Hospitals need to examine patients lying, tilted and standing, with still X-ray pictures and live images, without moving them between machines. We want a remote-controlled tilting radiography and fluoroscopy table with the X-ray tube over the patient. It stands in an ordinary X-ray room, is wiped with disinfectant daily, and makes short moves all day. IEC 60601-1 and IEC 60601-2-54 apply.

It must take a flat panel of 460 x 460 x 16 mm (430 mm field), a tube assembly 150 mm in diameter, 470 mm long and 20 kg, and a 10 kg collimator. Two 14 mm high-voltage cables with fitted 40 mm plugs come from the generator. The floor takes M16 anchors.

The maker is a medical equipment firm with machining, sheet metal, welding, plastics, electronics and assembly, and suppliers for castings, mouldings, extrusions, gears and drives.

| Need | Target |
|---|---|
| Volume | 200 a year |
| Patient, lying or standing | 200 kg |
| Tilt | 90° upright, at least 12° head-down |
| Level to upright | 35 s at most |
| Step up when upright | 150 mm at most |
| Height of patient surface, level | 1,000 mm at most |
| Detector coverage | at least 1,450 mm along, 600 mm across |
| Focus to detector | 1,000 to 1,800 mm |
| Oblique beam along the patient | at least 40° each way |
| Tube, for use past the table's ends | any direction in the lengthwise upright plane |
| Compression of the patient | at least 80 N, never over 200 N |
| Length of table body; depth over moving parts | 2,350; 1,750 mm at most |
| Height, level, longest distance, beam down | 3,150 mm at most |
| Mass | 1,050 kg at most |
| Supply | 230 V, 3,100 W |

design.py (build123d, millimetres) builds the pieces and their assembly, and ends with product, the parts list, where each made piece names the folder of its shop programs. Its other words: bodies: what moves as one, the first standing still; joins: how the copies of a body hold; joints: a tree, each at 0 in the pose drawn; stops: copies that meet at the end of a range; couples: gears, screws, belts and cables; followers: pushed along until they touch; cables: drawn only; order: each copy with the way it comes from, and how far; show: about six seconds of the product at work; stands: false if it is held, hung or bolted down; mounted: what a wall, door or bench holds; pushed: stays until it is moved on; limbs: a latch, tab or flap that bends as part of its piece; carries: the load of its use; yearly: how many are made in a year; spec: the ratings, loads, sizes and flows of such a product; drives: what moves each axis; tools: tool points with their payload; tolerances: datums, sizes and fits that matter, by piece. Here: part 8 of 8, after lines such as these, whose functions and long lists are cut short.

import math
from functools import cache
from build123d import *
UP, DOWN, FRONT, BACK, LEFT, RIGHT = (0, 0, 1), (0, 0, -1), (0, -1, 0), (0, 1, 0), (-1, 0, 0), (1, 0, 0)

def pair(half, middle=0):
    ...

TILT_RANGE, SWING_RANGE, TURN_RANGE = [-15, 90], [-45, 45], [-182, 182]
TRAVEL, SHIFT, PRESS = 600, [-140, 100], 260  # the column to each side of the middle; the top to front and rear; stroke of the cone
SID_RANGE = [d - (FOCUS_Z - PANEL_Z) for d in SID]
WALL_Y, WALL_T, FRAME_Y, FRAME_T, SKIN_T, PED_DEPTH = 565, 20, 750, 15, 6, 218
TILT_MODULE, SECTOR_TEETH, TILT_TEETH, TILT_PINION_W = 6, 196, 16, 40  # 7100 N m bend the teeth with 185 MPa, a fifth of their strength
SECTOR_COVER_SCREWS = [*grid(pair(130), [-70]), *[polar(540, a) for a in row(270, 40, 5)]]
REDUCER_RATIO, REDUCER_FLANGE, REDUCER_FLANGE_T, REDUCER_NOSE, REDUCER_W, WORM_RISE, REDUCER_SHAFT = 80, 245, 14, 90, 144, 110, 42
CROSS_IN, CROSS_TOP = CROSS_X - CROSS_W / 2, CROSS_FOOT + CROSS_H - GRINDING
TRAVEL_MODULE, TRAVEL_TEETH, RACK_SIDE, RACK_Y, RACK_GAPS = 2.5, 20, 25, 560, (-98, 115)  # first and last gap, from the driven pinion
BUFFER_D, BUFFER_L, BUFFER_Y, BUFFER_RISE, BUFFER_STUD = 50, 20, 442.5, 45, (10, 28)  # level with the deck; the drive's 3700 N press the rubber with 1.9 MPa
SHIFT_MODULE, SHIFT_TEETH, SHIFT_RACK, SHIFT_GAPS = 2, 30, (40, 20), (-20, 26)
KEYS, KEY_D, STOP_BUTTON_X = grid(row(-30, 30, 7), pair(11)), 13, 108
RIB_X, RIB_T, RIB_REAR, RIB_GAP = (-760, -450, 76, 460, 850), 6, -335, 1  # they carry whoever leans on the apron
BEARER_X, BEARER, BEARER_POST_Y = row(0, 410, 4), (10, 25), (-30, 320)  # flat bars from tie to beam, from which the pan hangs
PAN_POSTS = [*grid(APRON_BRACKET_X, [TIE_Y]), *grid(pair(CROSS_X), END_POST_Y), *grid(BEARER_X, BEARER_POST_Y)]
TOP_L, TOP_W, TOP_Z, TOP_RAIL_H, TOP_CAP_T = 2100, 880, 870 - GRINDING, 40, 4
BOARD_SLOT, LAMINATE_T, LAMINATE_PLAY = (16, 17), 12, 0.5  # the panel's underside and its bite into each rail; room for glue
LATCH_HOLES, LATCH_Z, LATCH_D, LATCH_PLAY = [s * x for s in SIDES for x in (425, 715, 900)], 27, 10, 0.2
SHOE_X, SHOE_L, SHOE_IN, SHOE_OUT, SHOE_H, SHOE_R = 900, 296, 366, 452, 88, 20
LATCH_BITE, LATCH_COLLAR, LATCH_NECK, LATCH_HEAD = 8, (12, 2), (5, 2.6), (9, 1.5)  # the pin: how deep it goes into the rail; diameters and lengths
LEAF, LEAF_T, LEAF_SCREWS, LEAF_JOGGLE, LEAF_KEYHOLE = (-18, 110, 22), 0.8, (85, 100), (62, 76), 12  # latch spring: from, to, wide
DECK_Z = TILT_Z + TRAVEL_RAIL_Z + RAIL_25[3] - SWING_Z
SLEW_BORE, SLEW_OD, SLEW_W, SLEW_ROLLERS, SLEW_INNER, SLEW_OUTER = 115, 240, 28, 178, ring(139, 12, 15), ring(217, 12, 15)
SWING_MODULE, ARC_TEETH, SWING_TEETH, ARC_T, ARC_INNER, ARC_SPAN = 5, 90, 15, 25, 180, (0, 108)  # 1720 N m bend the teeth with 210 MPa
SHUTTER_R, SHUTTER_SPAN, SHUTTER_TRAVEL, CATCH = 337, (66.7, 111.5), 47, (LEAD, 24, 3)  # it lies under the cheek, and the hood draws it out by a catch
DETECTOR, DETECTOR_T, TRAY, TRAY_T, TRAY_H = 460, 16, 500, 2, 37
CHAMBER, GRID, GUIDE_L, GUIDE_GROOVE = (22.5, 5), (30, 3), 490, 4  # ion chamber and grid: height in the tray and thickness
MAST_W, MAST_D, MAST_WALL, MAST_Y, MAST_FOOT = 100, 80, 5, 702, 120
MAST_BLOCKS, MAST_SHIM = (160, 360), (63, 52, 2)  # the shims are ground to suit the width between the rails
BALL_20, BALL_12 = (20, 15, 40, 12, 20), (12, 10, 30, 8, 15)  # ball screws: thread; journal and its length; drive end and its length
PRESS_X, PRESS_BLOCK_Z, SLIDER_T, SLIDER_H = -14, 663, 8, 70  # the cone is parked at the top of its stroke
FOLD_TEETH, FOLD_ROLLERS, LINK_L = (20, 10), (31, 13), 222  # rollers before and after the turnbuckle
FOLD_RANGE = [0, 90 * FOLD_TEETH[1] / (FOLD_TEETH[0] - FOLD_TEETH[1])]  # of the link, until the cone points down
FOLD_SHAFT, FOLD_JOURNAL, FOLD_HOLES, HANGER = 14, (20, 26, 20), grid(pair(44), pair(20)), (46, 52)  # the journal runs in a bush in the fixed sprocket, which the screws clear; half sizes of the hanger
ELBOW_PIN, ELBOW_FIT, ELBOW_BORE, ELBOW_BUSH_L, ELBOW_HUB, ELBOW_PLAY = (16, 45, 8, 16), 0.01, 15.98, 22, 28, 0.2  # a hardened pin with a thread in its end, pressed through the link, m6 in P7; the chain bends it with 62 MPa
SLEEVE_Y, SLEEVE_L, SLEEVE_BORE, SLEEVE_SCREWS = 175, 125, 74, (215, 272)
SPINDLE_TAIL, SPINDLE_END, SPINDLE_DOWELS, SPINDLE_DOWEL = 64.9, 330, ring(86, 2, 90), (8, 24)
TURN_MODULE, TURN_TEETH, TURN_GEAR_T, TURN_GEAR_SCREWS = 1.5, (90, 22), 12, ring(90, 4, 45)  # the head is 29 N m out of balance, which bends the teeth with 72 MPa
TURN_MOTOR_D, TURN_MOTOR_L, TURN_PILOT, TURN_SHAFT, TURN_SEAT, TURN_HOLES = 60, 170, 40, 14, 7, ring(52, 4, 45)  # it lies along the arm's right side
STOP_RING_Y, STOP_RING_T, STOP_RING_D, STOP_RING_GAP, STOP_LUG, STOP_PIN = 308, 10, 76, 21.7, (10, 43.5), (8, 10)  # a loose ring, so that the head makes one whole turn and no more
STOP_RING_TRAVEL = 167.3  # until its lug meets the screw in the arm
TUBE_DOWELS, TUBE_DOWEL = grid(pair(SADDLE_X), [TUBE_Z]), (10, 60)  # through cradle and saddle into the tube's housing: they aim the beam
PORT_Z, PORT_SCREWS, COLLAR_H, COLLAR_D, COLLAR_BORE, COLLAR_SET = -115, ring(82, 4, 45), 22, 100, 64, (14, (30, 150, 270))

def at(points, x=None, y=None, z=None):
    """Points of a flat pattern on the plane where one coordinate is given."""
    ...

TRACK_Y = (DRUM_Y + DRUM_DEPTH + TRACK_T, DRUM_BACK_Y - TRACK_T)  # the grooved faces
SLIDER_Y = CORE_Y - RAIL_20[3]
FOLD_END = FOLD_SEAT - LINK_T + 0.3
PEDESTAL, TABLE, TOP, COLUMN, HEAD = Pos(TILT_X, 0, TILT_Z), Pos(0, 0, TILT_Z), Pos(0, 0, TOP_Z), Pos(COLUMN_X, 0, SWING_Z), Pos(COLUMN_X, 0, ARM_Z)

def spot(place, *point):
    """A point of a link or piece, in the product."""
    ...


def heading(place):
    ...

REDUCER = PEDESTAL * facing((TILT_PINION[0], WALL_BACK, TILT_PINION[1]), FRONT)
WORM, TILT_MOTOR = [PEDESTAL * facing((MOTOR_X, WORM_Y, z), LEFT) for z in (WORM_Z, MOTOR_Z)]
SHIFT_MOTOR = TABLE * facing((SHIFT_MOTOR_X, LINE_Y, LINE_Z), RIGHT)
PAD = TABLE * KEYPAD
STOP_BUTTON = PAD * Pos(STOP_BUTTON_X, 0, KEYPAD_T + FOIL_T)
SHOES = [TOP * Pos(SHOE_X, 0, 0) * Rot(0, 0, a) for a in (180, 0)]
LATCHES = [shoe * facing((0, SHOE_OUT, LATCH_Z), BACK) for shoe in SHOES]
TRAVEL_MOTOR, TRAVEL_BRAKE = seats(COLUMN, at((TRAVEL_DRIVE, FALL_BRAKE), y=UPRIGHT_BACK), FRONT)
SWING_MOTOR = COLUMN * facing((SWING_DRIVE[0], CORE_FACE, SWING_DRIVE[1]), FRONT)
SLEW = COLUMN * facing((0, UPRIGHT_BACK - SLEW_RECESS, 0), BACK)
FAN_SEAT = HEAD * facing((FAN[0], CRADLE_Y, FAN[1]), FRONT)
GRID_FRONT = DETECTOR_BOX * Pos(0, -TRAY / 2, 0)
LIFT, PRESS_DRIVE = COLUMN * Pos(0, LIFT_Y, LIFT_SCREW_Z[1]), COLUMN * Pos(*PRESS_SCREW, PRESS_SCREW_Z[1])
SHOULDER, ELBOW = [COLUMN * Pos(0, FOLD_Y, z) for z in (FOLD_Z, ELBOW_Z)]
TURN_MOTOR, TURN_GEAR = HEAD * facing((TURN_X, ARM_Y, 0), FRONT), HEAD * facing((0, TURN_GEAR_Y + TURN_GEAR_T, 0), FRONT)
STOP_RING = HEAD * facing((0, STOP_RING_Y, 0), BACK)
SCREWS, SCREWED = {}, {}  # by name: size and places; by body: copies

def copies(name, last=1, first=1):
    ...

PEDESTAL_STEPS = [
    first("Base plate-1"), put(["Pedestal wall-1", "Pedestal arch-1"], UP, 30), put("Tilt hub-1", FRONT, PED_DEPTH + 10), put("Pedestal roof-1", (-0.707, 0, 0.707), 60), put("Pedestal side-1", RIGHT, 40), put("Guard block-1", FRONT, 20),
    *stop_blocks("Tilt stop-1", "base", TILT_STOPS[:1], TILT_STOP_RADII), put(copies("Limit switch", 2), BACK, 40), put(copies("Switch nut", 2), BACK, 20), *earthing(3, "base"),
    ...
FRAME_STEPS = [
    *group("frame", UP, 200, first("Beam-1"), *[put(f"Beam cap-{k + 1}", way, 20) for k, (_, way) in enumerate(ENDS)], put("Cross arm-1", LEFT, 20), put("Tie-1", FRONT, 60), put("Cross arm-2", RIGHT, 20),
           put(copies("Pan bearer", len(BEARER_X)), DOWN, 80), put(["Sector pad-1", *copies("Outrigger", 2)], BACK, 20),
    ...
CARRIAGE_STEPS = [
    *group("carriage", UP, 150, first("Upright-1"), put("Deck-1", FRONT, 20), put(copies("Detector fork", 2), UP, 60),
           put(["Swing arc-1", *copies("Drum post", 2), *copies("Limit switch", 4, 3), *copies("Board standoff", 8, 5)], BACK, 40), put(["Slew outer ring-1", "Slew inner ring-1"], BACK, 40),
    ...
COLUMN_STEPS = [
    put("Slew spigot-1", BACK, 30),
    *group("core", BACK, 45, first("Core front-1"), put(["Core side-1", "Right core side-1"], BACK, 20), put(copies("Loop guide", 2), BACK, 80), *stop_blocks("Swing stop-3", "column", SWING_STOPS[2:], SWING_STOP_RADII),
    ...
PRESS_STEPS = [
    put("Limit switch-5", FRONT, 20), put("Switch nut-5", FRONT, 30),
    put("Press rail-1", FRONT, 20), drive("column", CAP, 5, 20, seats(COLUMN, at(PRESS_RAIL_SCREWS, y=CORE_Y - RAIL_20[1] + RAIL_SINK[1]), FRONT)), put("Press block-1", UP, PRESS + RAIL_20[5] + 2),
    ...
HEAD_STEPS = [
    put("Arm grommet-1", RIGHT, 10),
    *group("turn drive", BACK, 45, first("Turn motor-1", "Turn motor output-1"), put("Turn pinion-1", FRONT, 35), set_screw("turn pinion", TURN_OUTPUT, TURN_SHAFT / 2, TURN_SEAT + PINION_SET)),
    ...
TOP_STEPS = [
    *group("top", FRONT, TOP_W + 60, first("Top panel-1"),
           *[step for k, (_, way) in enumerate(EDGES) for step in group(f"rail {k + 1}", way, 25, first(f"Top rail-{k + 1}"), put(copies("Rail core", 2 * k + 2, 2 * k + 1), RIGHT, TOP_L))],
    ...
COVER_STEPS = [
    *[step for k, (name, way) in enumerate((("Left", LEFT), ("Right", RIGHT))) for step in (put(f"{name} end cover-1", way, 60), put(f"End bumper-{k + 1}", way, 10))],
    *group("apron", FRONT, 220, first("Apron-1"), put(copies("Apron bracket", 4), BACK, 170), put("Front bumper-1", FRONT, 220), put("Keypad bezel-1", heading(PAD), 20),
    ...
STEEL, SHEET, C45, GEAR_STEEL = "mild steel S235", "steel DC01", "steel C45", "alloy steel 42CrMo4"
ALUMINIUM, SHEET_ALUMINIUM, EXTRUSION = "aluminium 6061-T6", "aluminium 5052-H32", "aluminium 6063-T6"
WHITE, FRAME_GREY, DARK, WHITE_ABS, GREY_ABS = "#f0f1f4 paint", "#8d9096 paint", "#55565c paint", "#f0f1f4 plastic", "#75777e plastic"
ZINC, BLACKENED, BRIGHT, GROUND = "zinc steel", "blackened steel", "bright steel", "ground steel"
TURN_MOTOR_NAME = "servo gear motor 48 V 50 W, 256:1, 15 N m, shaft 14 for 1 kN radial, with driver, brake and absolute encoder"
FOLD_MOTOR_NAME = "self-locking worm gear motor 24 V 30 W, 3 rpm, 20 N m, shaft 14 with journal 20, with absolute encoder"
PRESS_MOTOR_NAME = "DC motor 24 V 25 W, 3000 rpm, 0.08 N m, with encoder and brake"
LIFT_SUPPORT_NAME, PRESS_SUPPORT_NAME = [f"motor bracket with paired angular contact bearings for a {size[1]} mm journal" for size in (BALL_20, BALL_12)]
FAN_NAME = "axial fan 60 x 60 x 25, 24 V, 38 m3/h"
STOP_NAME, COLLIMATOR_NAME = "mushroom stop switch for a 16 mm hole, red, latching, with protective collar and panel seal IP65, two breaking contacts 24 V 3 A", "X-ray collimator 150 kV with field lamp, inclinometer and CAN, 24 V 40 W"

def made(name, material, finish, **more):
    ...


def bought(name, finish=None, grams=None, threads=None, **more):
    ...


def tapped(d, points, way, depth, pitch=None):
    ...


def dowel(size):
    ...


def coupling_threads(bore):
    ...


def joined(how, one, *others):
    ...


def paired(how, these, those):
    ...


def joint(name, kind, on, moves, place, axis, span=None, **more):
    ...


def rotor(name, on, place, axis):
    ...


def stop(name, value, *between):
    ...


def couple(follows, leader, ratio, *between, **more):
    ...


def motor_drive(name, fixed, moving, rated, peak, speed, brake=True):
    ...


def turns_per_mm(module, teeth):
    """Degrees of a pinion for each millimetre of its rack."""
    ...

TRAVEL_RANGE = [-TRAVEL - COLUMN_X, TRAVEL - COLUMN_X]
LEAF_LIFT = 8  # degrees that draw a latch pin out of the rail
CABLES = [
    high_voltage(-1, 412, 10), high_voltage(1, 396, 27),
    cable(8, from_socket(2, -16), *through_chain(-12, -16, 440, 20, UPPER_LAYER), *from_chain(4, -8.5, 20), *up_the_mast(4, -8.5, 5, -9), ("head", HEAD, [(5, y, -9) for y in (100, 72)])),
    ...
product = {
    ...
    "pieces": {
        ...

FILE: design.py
        "Press support race": bought(PRESS_SUPPORT_NAME, GROUND, 20),
        "Press lock nut": bought("bearing lock nut M10 x 1", BLACKENED, 9, tapped(BALL_12[1], [(0, 0, 9)], UP, 9, 1)),
        "Press coupling": bought("slip coupling 20 x 30, bores 8, with set screws, set to 0.075 N m", "aluminium", 25, coupling_threads(BALL_12[3])),
        "Press motor": bought(PRESS_MOTOR_NAME, "black paint", 380),
        "Press motor shaft": bought(PRESS_MOTOR_NAME, BRIGHT, 25),
        "Press slider": made("Press slider", STEEL, BLACKENED),
        "Slider washer": bought("small washer ISO 7092 M5, 9 x 1", ZINC, 0.3),
        "Fold motor": bought(FOLD_MOTOR_NAME, "black paint", 1300, tapped(5, at(FOLD_HOLES, z=0), DOWN, 10)),
        "Fold motor output": bought(FOLD_MOTOR_NAME, BRIGHT, 280, tapped(5, [(0, 0, FOLD_END)], DOWN, 12)),
        "Fixed sprocket": bought("weld-on sprocket 08B-1, 20 teeth, hub 45, bore 26 H7", BLACKENED, 370, material="steel"),
        "Shoulder bush": bought("sintered bush 20 x 26 x 20", "bronze", 29),
        "Fold link": made("Fold link", C45, BLACKENED),
        "Chain case": made("Chain case", "ABS", "black plastic"),
        "Fold chain": bought("roller chain 08B-1, 43 links, 17.8 kN, closed by a self-locking chain turnbuckle M6", BLACKENED, 420, material="steel"),
        "Elbow pin": bought("hardened dowel pin with internal thread ISO 8735 16 m6 x 45, M8", GROUND, 64, tapped(ELBOW_PIN[2], [(0, 0, ELBOW_PIN[1])], UP, ELBOW_PIN[3]), material="steel"),
        "Elbow washer": bought("penny washer M8, 30 x 1.5", ZINC, 7.7),
        "Elbow sprocket": bought("weld-on sprocket 08B-1, 10 teeth, hub 28, bore 22 H7", BLACKENED, 80, material="steel"),
        "Elbow bush": bought("flanged sintered bush 16 x 22 x 25, flange 28 x 3", "bronze", 34),
        "Fold lever": made("Fold lever", STEEL, BLACKENED),
        "Lever washer": bought("penny washer M5, 20 x 1", ZINC, 2.3),
        "Cone arm": made("Cone arm", "ABS", WHITE_ABS),
        "Cone": made("Cone", "ABS", WHITE_ABS),
        "Housing bracket": made("Housing bracket", SHEET, ZINC),
        "Compression housing": made("Compression housing", "ABS", WHITE_ABS),
        "Cone recess": made("Cone recess", "ABS", WHITE_ABS),
        "Mast": made("Mast", STEEL, WHITE),
        "Mast cap": bought("push-in plug for rectangular tube 100 x 80 x 5, polyethylene", WHITE_ABS, 30, material="LDPE"),
        "Mast shim": made("Mast shim", "stainless steel 304", "stainless steel"),
        "Tube arm": made("Tube arm", STEEL, WHITE),
        "Arm oval": made("Arm oval", "ABS", "#a9abb1 plastic"),
        "Nut block": made("Nut block", ALUMINIUM, "aluminium"),
        "Turn sleeve": made("Turn sleeve", ALUMINIUM, "anodised aluminium"),
        "Front bearing outer ring": bought("sealed ball bearing 6814-2RS, 70 x 90 x 10", GROUND, 78),
        "Front bearing inner ring": bought("sealed ball bearing 6814-2RS, 70 x 90 x 10", GROUND, 60),
        "Rear bearing outer ring": bought("sealed ball bearing 6813-2RS, 65 x 85 x 10", GROUND, 72),

        "Rear bearing inner ring": bought("sealed ball bearing 6813-2RS, 65 x 85 x 10", GROUND, 56),
        "Turn plate": made("Turn plate", STEEL, WHITE),
        "Turn case": made("Turn case", "ABS", WHITE_ABS),
        "Turn hood": made("Turn hood", "ABS", WHITE_ABS),
        "Arm grommet": bought("push-in cable grommet for a 22 mm hole in 5 mm plate", "black rubber", 1.3, material="rubber"),
        "Turn motor": bought(TURN_MOTOR_NAME, "black paint", 1900, tapped(5, at(TURN_HOLES, z=0), UP, 10)),
        "Turn motor output": bought(TURN_MOTOR_NAME, BRIGHT, 240),
        "Turn pinion": made("Turn pinion", C45, BLACKENED),
        "Turn gear": made("Turn gear", C45, BLACKENED),
        "Turn spindle": made("Turn spindle", C45, BLACKENED),
        "Circlip": bought("external circlip DIN 471 65 x 2.5", BLACKENED, 20, material="spring steel", flexible=True),
        "Stop ring": made("Stop ring", GEAR_STEEL, BLACKENED),
        "Stop pin": dowel(STOP_PIN),
        "Spindle dowel": dowel(SPINDLE_DOWEL),
        "Tube dowel": dowel(TUBE_DOWEL),
        "Cradle": made("Cradle", ALUMINIUM, "aluminium"),
        "Tube saddle": made("Tube saddle", ALUMINIUM, "aluminium"),
        "Tube clamp": made("Tube clamp", ALUMINIUM, "aluminium"),
        "X-ray tube": bought("X-ray tube assembly 150 kV, rotating anode 300 kHU, focal spots 0.6 and 1.2, with thermal switch", "#d8d2bd paint", 20000, tapped(6, at(PORT_SCREWS, z=PORT_Z), DOWN, 10)),
        "Collimator collar": made("Collimator collar", C45, BLACKENED),
        "Collimator": bought(COLLIMATOR_NAME, "#ecebe6 paint", 9500),
        "Collimator panel": bought(COLLIMATOR_NAME, WHITE_ABS, 160),
        "Tape measure": bought(COLLIMATOR_NAME, "#a9abb1 plastic", 40),
        "Collimator plug": bought(COLLIMATOR_NAME, "#55565c plastic", 15),
        "Collimator display": bought(COLLIMATOR_NAME, "#9fc1d6 plastic", 20),
        "Collimator knob": bought(COLLIMATOR_NAME, "#a9abb1 plastic", 12),
        "Rear shell": made("Rear shell", "ABS", WHITE_ABS),
        "Front shell": made("Front shell", "ABS", WHITE_ABS),
        "Tube end cap": made("Tube end cap", "ABS", "#a0a1a7 plastic"),
        "Insert": bought("INSERT M4x4"),
        "Shell spacer": bought("round spacer M5 x 20, bore 5.3, outside 10, aluminium", "aluminium", 3),
        "Fan frame": bought(FAN_NAME, "black plastic", 37.7, material="pbt, glass-filled"),
        "Fan rotor": bought(FAN_NAME, "dark grey plastic", 26, material="pbt, glass-filled, on a steel ring magnet"),
        "Fan leads": bought(FAN_NAME, "red and black plastic", 0.17, material="copper wire in pvc"),
        "Fan nut": bought("ISO4032 M4"),
        **{name: bought(f"{kind} M{d}x{length}", WHITE if name.startswith("Cover") else None) for name, ((kind, d, length), _) in SCREWS.items()}},
    "bodies": {
        "base": ["Base plate-1"],
        "table": [*copies("Tilt stop", 3, 2), "Earth lock washer-4", "Earth lug-8", *copies("Taper cone", 2), "Tilt lock nut-1", "Tilt shaft-1", "Sector-1", "Sector cover-1", "Beam-1",
            *copies("Sector standoff", len(SECTOR_COVER_SCREWS)), *copies("Sector dowel", 2), *copies("Pan bearer", len(BEARER_X)), "Drive roof-1", *copies("Roof stiffener", 2),
            *copies("Beam cap", 2), "Sector pad-1", "Rail bed-1", *copies("Cross arm", 2), "Tie-1", *copies("Shift stop", 2), *copies("Apron rib", 5), *copies("Outrigger", 2),
            "Chain trough-1", *copies("Buffer plate", 2), *copies("Buffer", 2), *copies("Travel rail", 2), "Travel rack-1", "Drag chain-1", "Beam grommet-1", *copies("Large grommet", 2),
            *copies("Shift rail", 2), *copies("Line bush", 2), *copies("Bush plate", 2), *copies("Shift guard", 2), "Shift motor-1", "Torque arm-1", "Apron-1", "Front bumper-1",
            *copies("Apron bracket", 4), "Left end cover-1", "Right end cover-1", *copies("End bumper", 2), *copies("Seam strip", 2), *copies("Pan standoff", len(PAN_POSTS)), "Belly pan-1", "Keypad plate-1", "Keypad foil-1", "Keypad bezel-1",
            *copies("Keypad standoff", 6), "Keypad board-1", *copies("Key", 14), "Stop button-1", "Stop button nut-1", "Stop button contacts-1", *SCREWED["table"]],
        "carriage": [*copies("Board standoff", 8, 5), "Control board-2", *copies("Limit switch", 4, 3), *copies("Switch nut", 4, 3), "Earth lock washer-5", "Earth lug-9",
            *copies("Travel block", 4), "Tray grommet-1", *copies("Drum grommet", 3), "Deck-1", "Upright-1", *copies("Detector fork", 2), "Detector tray-1",
            *copies("Detector guide", 2), "Detector lid-1", "Beam stop-1", "Flat panel-1", "Ion chamber-1", "Travel motor-1", "Fall brake-1", "Slew outer ring-1", "Swing arc-1",
            *copies("Swing stop", 2), *copies("Drum post", 2), "Drum back-1", *copies("Drum cheek", 2), "Chain end-1", "Foot cover-1", *copies("Cover spacer", 3),
            "Speaker cup-1", "Speaker-1", *copies("Deck wiper", 2), *copies("Arc dowel", 2), "Front track-1", "Rear track-1", *SCREWED["carriage"]],
        **{f"shutter {k}": [f"Shutter-{k}", f"Shutter catch-{k}"] for k in (1, 2)},
        "tilt pinion": ["Reducer output-1", "Sensor coupling-1", "Tilt sensor shaft-1", "Tilt pinion-1", "End washer-1", *SCREWED["tilt pinion"]],
        "worm": ["Reducer worm-1", "Worm brake rotor-1", "Worm pulley-1", *SCREWED["worm"]],
        "tilt rotor": ["Tilt rotor-1", "Motor pulley-1", *SCREWED["tilt rotor"]],
        "column": ["Column grommet-1", "Slew inner ring-1", "Swing stop-3", "Slew spigot-1", "Core front-1", "Core side-1", "Right core side-1", *copies("Loop guide", 2), "Drive plate-1", "Swing motor-1",
            *copies("Mast rail", 2), "Lift support-1", "Lift motor-1", "Tail block-1", *copies("Cable clip", 2), *copies("Hood", 2), "Column front-1", "Column back-1",
            *copies("Column strip", 2), "Column cap-1", "Cup holder-1", *copies("Clinch nut", 8), "Press rail-1", "Press support-1", "Press motor-1",
            *copies("Housing bracket", 4), "Compression housing-1", "Cone recess-1", *copies("Shutter catch", 4, 3), "Limit switch-5", "Switch nut-5", *SCREWED["column"]],
        "top": [*copies("Shift block", 4), "Top panel-1", *copies("Top rail", 2), *copies("Rail core", 4), *copies("Top end", 2), *copies("Top bar", 2), *copies("Shift rack", 2), "Head bar cover-1",
            "Foot bar cover-1", *SCREWED["top"]],
        "line shaft": ["Line shaft-1", *copies("Shift pinion", 2), *copies("Shim pack", 2), *copies("Spring pin", 3), "Shift motor output-1"],
        "stop button": ["Stop button head-1"],
        "footrest": [*copies("Footrest shoe", 2), "Footboard-1", *copies("Gusset", 2), "Tread-1", "Foot back-1", *copies("Latch leaf", 2), *SCREWED["footrest"]],
        "latch 1": ["Latch pin-1"],
        "latch 2": ["Latch pin-2"],
        "travel pinion": ["Travel motor output-1", "Travel pinion-1", *SCREWED["travel pinion"]],
        "brake pinion": ["Fall brake shaft-1", "Travel pinion-2", *SCREWED["brake pinion"]],
        "grid": ["Grid-1", "Grid handle-1", *copies("Magnet", 2)],
        "swing pinion": ["Swing motor output-1", "Swing pinion-1", *SCREWED["swing pinion"]],
        "mast": [*copies("Mast block", 4), "Lift nut-1", "Mast-1", "Mast cap-1", *copies("Mast shim", 4), "Tube arm-1", *copies("Arm oval", 2), "Nut block-1", "Turn sleeve-1",
            "Front bearing outer ring-1", "Rear bearing outer ring-1", "Safety nut-1", "Cable clip-3",
            "Turn plate-1", "Turn case-1", "Turn hood-1", "Arm grommet-1", "Turn motor-1", *SCREWED["mast"]],
        "stop ring": ["Stop ring-1"],
        "lift screw": ["Lift screw-1", "Lift support race-1", "Lift lock nut-1", "Lift key-1", "Lift coupling-1", "Lift motor shaft-1", "Tail race-1", *SCREWED["lift screw"]],
        "slider": ["Press block-1", "Press nut-1", "Press slider-1", *copies("Slider washer", 4), "Fold motor-1", "Fixed sprocket-1", "Shoulder bush-1", *SCREWED["slider"]],
        "press screw": ["Press screw-1", "Press support race-1", "Press lock nut-1", "Press coupling-1", "Press motor shaft-1", *SCREWED["press screw"]],
        "link": ["Fold motor output-1", "Fold link-1", "Lever washer-1", "Chain case-1", "Fold chain-1", "Elbow pin-1", "Shim pack-3", "Elbow washer-1", *SCREWED["link"]],
        "cone": ["Elbow sprocket-1", "Elbow bush-1", "Fold lever-1", "Cone arm-1", "Cone-1", *SCREWED["cone"]],
        "head": ["Front bearing inner ring-1", "Rear bearing inner ring-1", "Turn spindle-1", "Turn gear-1", *copies("Circlip", 2), "Stop pin-1", *copies("Spindle dowel", 2), *copies("Tube dowel", 2),
            "Cradle-1", *copies("Tube saddle", 2), *copies("Tube clamp", 2),
            "X-ray tube-1", "Collimator collar-1", "Collimator-1", "Tape measure-1", "Collimator plug-1", "Collimator panel-1", "Collimator display-1", *copies("Collimator knob", 2), "Rear shell-1", "Front shell-1",
            *copies("Tube end cap", 2), *copies("Insert", 2), *copies("Shell spacer", 4), "Fan frame-1", "Fan leads-1", *copies("Fan nut", 4), *SCREWED["head"]],
        "turn pinion": ["Turn motor output-1", "Turn pinion-1", *SCREWED["turn pinion"]],
        "fan": ["Fan rotor-1"],
    },
    "joins": [
        *joined("weld", "Base plate-1", "Pedestal wall-1", "Pedestal arch-1", "Pedestal roof-1", "Pedestal side-1"),
        *[j for plate in ("Pedestal wall-1", "Pedestal arch-1") for j in joined("weld", plate, "Tilt hub-1", "Pedestal roof-1", "Pedestal side-1")],
        *joined("weld", "Pedestal wall-1", "Guard block-1"),
        *joined("press", "Tilt hub-1", *copies("Taper cup", 2), "Shaft seal-1"), *joined("press", "Tilt shaft-1", "Taper cone-1"),
        *joined("weld", "Beam-1", *copies("Beam cap", 2), "Sector pad-1", "Rail bed-1", *copies("Outrigger", 2)), *paired("weld", copies("Beam cap", 2), copies("Cross arm", 2)),
        *joined("weld", "Tie-1", *copies("Cross arm", 2), *copies("Apron rib", len(RIB_X))), *paired("weld", copies("Cross arm", 2), copies("Shift stop", 2)),
        *joined("weld", "Chain trough-1", *copies("Outrigger", 2)), *joined("weld", "Rail bed-1", *copies("Buffer plate", 2)),
        *[j for bar in copies("Pan bearer", len(BEARER_X)) for j in joined("weld", bar, "Beam-1", "Tie-1")], *joined("weld", "Drive roof-1", *copies("Roof stiffener", 2)),
        *joined("press", "Sector cover-1", *copies("Sector standoff", len(SECTOR_COVER_SCREWS))), *joined("press", "Sector-1", *copies("Sector dowel", 2)), *joined("press", "Swing arc-1", *copies("Arc dowel", 2)),
        *paired("press", copies("Line bush", 2), copies("Bush plate", 2)), *joined("press", "Line shaft-1", *copies("Spring pin", 3)),
        *paired("press", copies("Spring pin", 3), [*copies("Shift pinion", 2), "Shift motor output-1"]),
        *joined("glue", "Apron-1", "Front bumper-1", "Keypad plate-1", "Keypad bezel-1", *copies("Apron bracket", 4)), *joined("glue", "Keypad plate-1", "Keypad foil-1"),
        *[j for name in ("End bumper", "Seam strip") for j in paired("glue", copies(name, 2), ["Left end cover-1", "Right end cover-1"])],
        *joined("press", "Keypad plate-1", *copies("Keypad standoff", 6)), *joined("solder", "Keypad board-1", *copies("Key", len(KEYS))),
        *joined("glue", "Top panel-1", *copies("Top rail", 2)), *paired("glue", copies("Rail core", 4), sorted(copies("Top rail", 2) * 2)),
        *joined("glue", "Grid handle-1", "Grid-1", *copies("Magnet", 2)),
        *joined("weld", "Footboard-1", *copies("Footrest shoe", 2), *copies("Gusset", 2)), *paired("weld", copies("Footrest shoe", 2), copies("Gusset", 2)), *joined("glue", "Footboard-1", "Tread-1", "Foot back-1"),
        *joined("weld", "Deck-1", "Upright-1", *copies("Detector fork", 2)), *joined("weld", "Drum back-1", *copies("Drum cheek", 2)), *joined("glue", "Speaker cup-1", "Foot cover-1", "Speaker-1"),
        *joined("glue", "Foot cover-1", "Front track-1"), *joined("glue", "Drum back-1", "Rear track-1"), *paired("weld", copies("Shutter catch", 4), copies("Shutter", 2) + copies("Hood", 2)),
        *joined("weld", "Core front-1", "Core side-1", "Right core side-1"), *paired("weld", copies("Loop guide", 2), ["Core side-1", "Right core side-1"]), *joined("weld", "Column back-1", *copies("Column strip", 2)),
        *paired("press", copies("Clinch nut", 8), [*["Column front-1"] * 4, *copies("Housing bracket", 4)]),
        *paired("press", copies("Earth stud", 2), ["Electrics panel-1", "Rear cover-1"]), *joined("press", "Beam-1", "Beam grommet-1", *copies("Large grommet", 2)), *joined("press", "Detector tray-1", "Tray grommet-1"),
        *joined("press", "Drum back-1", *copies("Drum grommet", 3)), *joined("press", "Drive plate-1", "Column grommet-1"),
        *joined("press", "Lift screw-1", "Tail race-1", "Lift key-1"),
        *paired("weld", ["Fixed sprocket-1", "Elbow sprocket-1"], ["Press slider-1", "Fold lever-1"]), *paired("press", ["Fixed sprocket-1", "Elbow sprocket-1"], ["Shoulder bush-1", "Elbow bush-1"]),
        *joined("press", "Fold link-1", "Elbow pin-1"), *joined("glue", "Cone arm-1", "Cone-1"), *joined("glue", "Compression housing-1", "Cone recess-1"),
        *joined("weld", "Tube arm-1", "Mast-1", "Turn plate-1"), *joined("press", "Tube arm-1", "Arm grommet-1"), *joined("press", "Mast-1", "Mast cap-1"), *joined("glue", "Tube arm-1", *copies("Arm oval", 2)),
        *joined("press", "Turn sleeve-1", "Front bearing outer ring-1", "Rear bearing outer ring-1"), *joined("press", "Turn spindle-1", "Front bearing inner ring-1", "Rear bearing inner ring-1"),
        *joined("press", "Turn spindle-1", "Stop pin-1", *copies("Spindle dowel", 2)), *paired("press", copies("Tube dowel", 2), copies("Tube saddle", 2)),
        *paired("snap", copies("Circlip", 2), ["Turn spindle-1"] * 2), *joined("clamp", "X-ray tube-1", *copies("Tube clamp", 2)),
        *joined("glue", "Front shell-1", *copies("Tube end cap", 2)), *paired("press", copies("Insert", 2), copies("Tube end cap", 2))],  # the knurled inserts are melted in
    # Upright, the foot end stands closer to the floor than a foot is high, so every axis moves only while its key is held, and the last 15 degrees of tilt at half speed
    # Each range is that of one axis; the controller narrows them together, so that head and top stay off floor and ceiling
    "joints": [
        joint("tilt", "hinge", "base", "table", PEDESTAL * Pos(0, WALL_Y + PED_DEPTH / 2, 0), BACK, TILT_RANGE),
        joint("travel", "slide", "table", "carriage", COLUMN * Pos(0, BUFFER_Y, DECK_Z), RIGHT, TRAVEL_RANGE),
        joint("swing", "hinge", "carriage", "column", SLEW * Pos(0, 0, SLEW_W / 2), BACK, SWING_RANGE),
        joint("sid", "slide", "column", "mast", COLUMN * Pos(0, MAST_Y, MAST_BLOCKS[1]), UP, SID_RANGE),
        joint("tube turn", "hinge", "mast", "head", HEAD * Pos(0, SLEEVE_Y + SLEEVE_L / 2, 0), BACK, TURN_RANGE),
        joint("stop ring", "hinge", "mast", "stop ring", STOP_RING, BACK, pair(STOP_RING_TRAVEL)),
        *[joint(f"shutter {k + 1}", "hinge", "carriage", f"shutter {k + 1}", COLUMN * Pos(0, sum(TRACK_Y) / 2, 0), way, (0, SHUTTER_TRAVEL)) for k, way in enumerate((BACK, FRONT))],
        joint("shift", "slide", "table", "top", TABLE * Pos(0, 0, CROSS_TOP), BACK, SHIFT),
        joint("grid", "slide", "carriage", "grid", GRID_FRONT * Pos(0, 0, GRID[0]), FRONT, (0, TRAY), comes_out=True),
        *[joint(f"latch {k + 1}", "slide", "footrest", f"latch {k + 1}", latch, heading(latch), (0, LATCH_BITE + 2)) for k, latch in enumerate(LATCHES)],
        joint("footrest", "slide", "top", "footrest", TOP * Pos(SHOE_X, 0, 0), RIGHT, pair((TOP_L + SHOE_L) / 2, -SHOE_X), comes_out=True,
              after={f"{part} {k}": value for part, value in (("leaf", LEAF_LIFT), ("latch", LATCH_BITE + 1)) for k in (1, 2)}, holds_by=["Latch pin-1", "Top rail-1"]),
        joint("press", "slide", "column", "slider", COLUMN * Pos(PRESS_X, SLIDER_Y, PRESS_BLOCK_Z), DOWN, (0, PRESS), after={"fold": FOLD_RANGE[1]}),
        joint("fold", "hinge", "slider", "link", SHOULDER, LEFT, FOLD_RANGE), joint("elbow", "hinge", "link", "cone", ELBOW, RIGHT),
        joint("stop button", "slide", "table", "stop button", STOP_BUTTON, [-v for v in heading(PAD)], (0, 4)),
        rotor("tilt pinion", "base", REDUCER, BACK), rotor("worm", "base", WORM, RIGHT), rotor("tilt rotor", "base", TILT_MOTOR, RIGHT),
        rotor("travel pinion", "carriage", TRAVEL_MOTOR, BACK), rotor("brake pinion", "carriage", TRAVEL_BRAKE, BACK),
        rotor("swing pinion", "column", SWING_MOTOR, BACK), rotor("turn pinion", "mast", TURN_MOTOR, BACK), rotor("line shaft", "table", SHIFT_MOTOR, RIGHT),
        rotor("lift screw", "column", LIFT, UP), rotor("press screw", "column", PRESS_DRIVE, UP), rotor("fan", "head", FAN_SEAT, FRONT)],
    "stops": [
        *[stop("travel", value, f"Deck wiper-{k + 1}", f"Buffer-{k + 1}") for k, value in enumerate(TRAVEL_RANGE)], stop("grid", 0, "Grid handle-1", "Detector tray-1"),
        stop("sid", SID_RANGE[0], "Mast block-1", LOW_STOPS[0]["put"][0]), stop("sid", SID_RANGE[1], "Mast block-2", HIGH_STOPS[0]["put"][0]),
        stop("shift", SHIFT[0], "Shift block-3", SHIFT_FRONT_STOPS[0]["put"][0]), stop("shift", SHIFT[1], "Shift block-2", "Shift stop-1"),
        *[stop("press", value, "Press block-1", screw) for value, screw in zip((PRESS, 0), PRESS_STOP_SCREWS["put"])],
        *[stop(name, value, "Stop ring-1", *TURN_STOP["put"]) for name, ends in (("tube turn", TURN_RANGE), ("stop ring", pair(STOP_RING_TRAVEL))) for value in ends]],
    "limbs": [{"name": f"leaf {k + 1}", "of": f"Latch leaf-{k + 1}", "box": [[2 * LEAF[0], -1, -LEAF[2]], [LEAF_JOGGLE[1], 10, LEAF[2]]],
               "at": spot(shoe, LEAF_JOGGLE[1], SHOE_OUT, LATCH_Z), "axis": list(DOWN), "range": [0, LEAF_LIFT]} for k, shoe in enumerate(SHOES)],
    "followers": [
        *[{"joint": f"latch {k}", "between": [f"Latch pin-{k}", f"Latch leaf-{k}"], "pushed": True} for k in (1, 2)],
        *[{"joint": f"shutter {k}", "between": [f"Shutter catch-{k}", f"Shutter catch-{k + 2}"], "toward": -1} for k in (1, 2)],
        {"joint": "stop ring", "between": ["Stop ring-1", "Stop pin-1"], "pushed": True}],
    "couples": [
        couple("tilt pinion", "tilt", -SECTOR_TEETH / TILT_TEETH, "Tilt pinion-1", "Sector-1"),
        couple("worm", "tilt pinion", REDUCER_RATIO, "Reducer worm-1", "Reducer output-1", unit=True),
        {"follows": "tilt rotor", "drive": "worm", "between": ["Motor pulley-1", "Worm pulley-1"], "belt": "Tilt belt-1"},
        *[couple(name, "travel", turns_per_mm(TRAVEL_MODULE, TRAVEL_TEETH), pinion_copy, "Travel rack-1") for name, pinion_copy in zip(("travel pinion", "brake pinion"), copies("Travel pinion", 2))],
        couple("swing pinion", "swing", ARC_TEETH / SWING_TEETH, "Swing pinion-1", "Swing arc-1"),
        couple("turn pinion", "tube turn", -TURN_TEETH[0] / TURN_TEETH[1], "Turn pinion-1", "Turn gear-1"),
        couple("line shaft", "shift", -turns_per_mm(SHIFT_MODULE, SHIFT_TEETH), "Shift pinion-1", "Shift rack-1"),
        couple("lift screw", "sid", -360 / 5, "Lift screw-1", "Lift nut-1", unit=True),
        couple("press screw", "press", 360 / 4, "Press screw-1", "Press nut-1", unit=True),
        couple("elbow", "fold", FOLD_TEETH[0] / FOLD_TEETH[1], "Elbow sprocket-1", "Fixed sprocket-1", belt="Fold chain-1")],
    "drives": [
        motor_drive("tilt", "Tilt motor", "Tilt rotor", 7300, 9200, 3.8),  # the reducer's rating, and the motor's
        motor_drive("travel", "Travel motor", "Travel motor output", 3700, 7000, 120),
        motor_drive("swing", "Swing motor", "Swing motor output", 2000, 2500, 5),  # the gearhead's rating, six times over; the level column weighs on it with 1720 N m
        motor_drive("sid", "Lift motor", "Lift motor shaft", 2500, 5000, 47),
        motor_drive("tube turn", "Turn motor", "Turn motor output", 58, 90, 17),
        motor_drive("shift", "Shift motor", "Shift motor output", 600, 900, 40, False),
        motor_drive("press", "Press motor", "Press motor shaft", 98, 105, 20),  # the motor's current sets the force; with the slider's weight, the coupling slips at 180 N on the patient
        motor_drive("fold", "Fold motor", "Fold motor output", 20, 40, 18, False)],  # link and arm work against each other, so that those 180 N put 19 N m on its worm
    "tools": [{"on": "Top panel-1", "at": spot(TOP, 0, 0, BOARD_SLOT[0] + LAMINATE_T), "payload_kg": 200}],
    "cables": CABLES,
    "order": [*PEDESTAL_STEPS, *FRAME_STEPS, *CARRIAGE_STEPS, *COLUMN_STEPS, *PRESS_STEPS, *HEAD_STEPS, *TOP_STEPS, *COVER_STEPS],
    "show": [
        {"move": {"travel": -450, "fold": FOLD_RANGE[1]}, "seconds": 1.1},
        {"move": {"press": 160, "swing": 30}, "seconds": 0.9},
        {"move": {"press": 0, "swing": 0}, "seconds": 0.7},
        {"move": {"tilt": 90, "sid": 675, "fold": 0}, "seconds": 1.8},
        {"move": {"shift": 90, "tube turn": 90}, "seconds": 0.7},
        {"move": {"tilt": 0, "sid": 0, "travel": 0, "shift": 0, "tube turn": 0}, "seconds": 1.4}],
    "carries": [{"on": ["Top panel-1"], "newtons": 1960}, {"on": ["Footboard-1"], "newtons": 1960, "way": list(RIGHT)}],
    "spec": {"grams": 850000, "volts": 230, "watts": 3100},
    # Cradle and spindle are screwed together on the bench, both dowel holes are reamed through the two at once, and they stay a pair
    "tolerances": {"together": [["Cradle", "Turn spindle"]]},
    "stands": False,
    "mounted": ["Base plate-1"]}
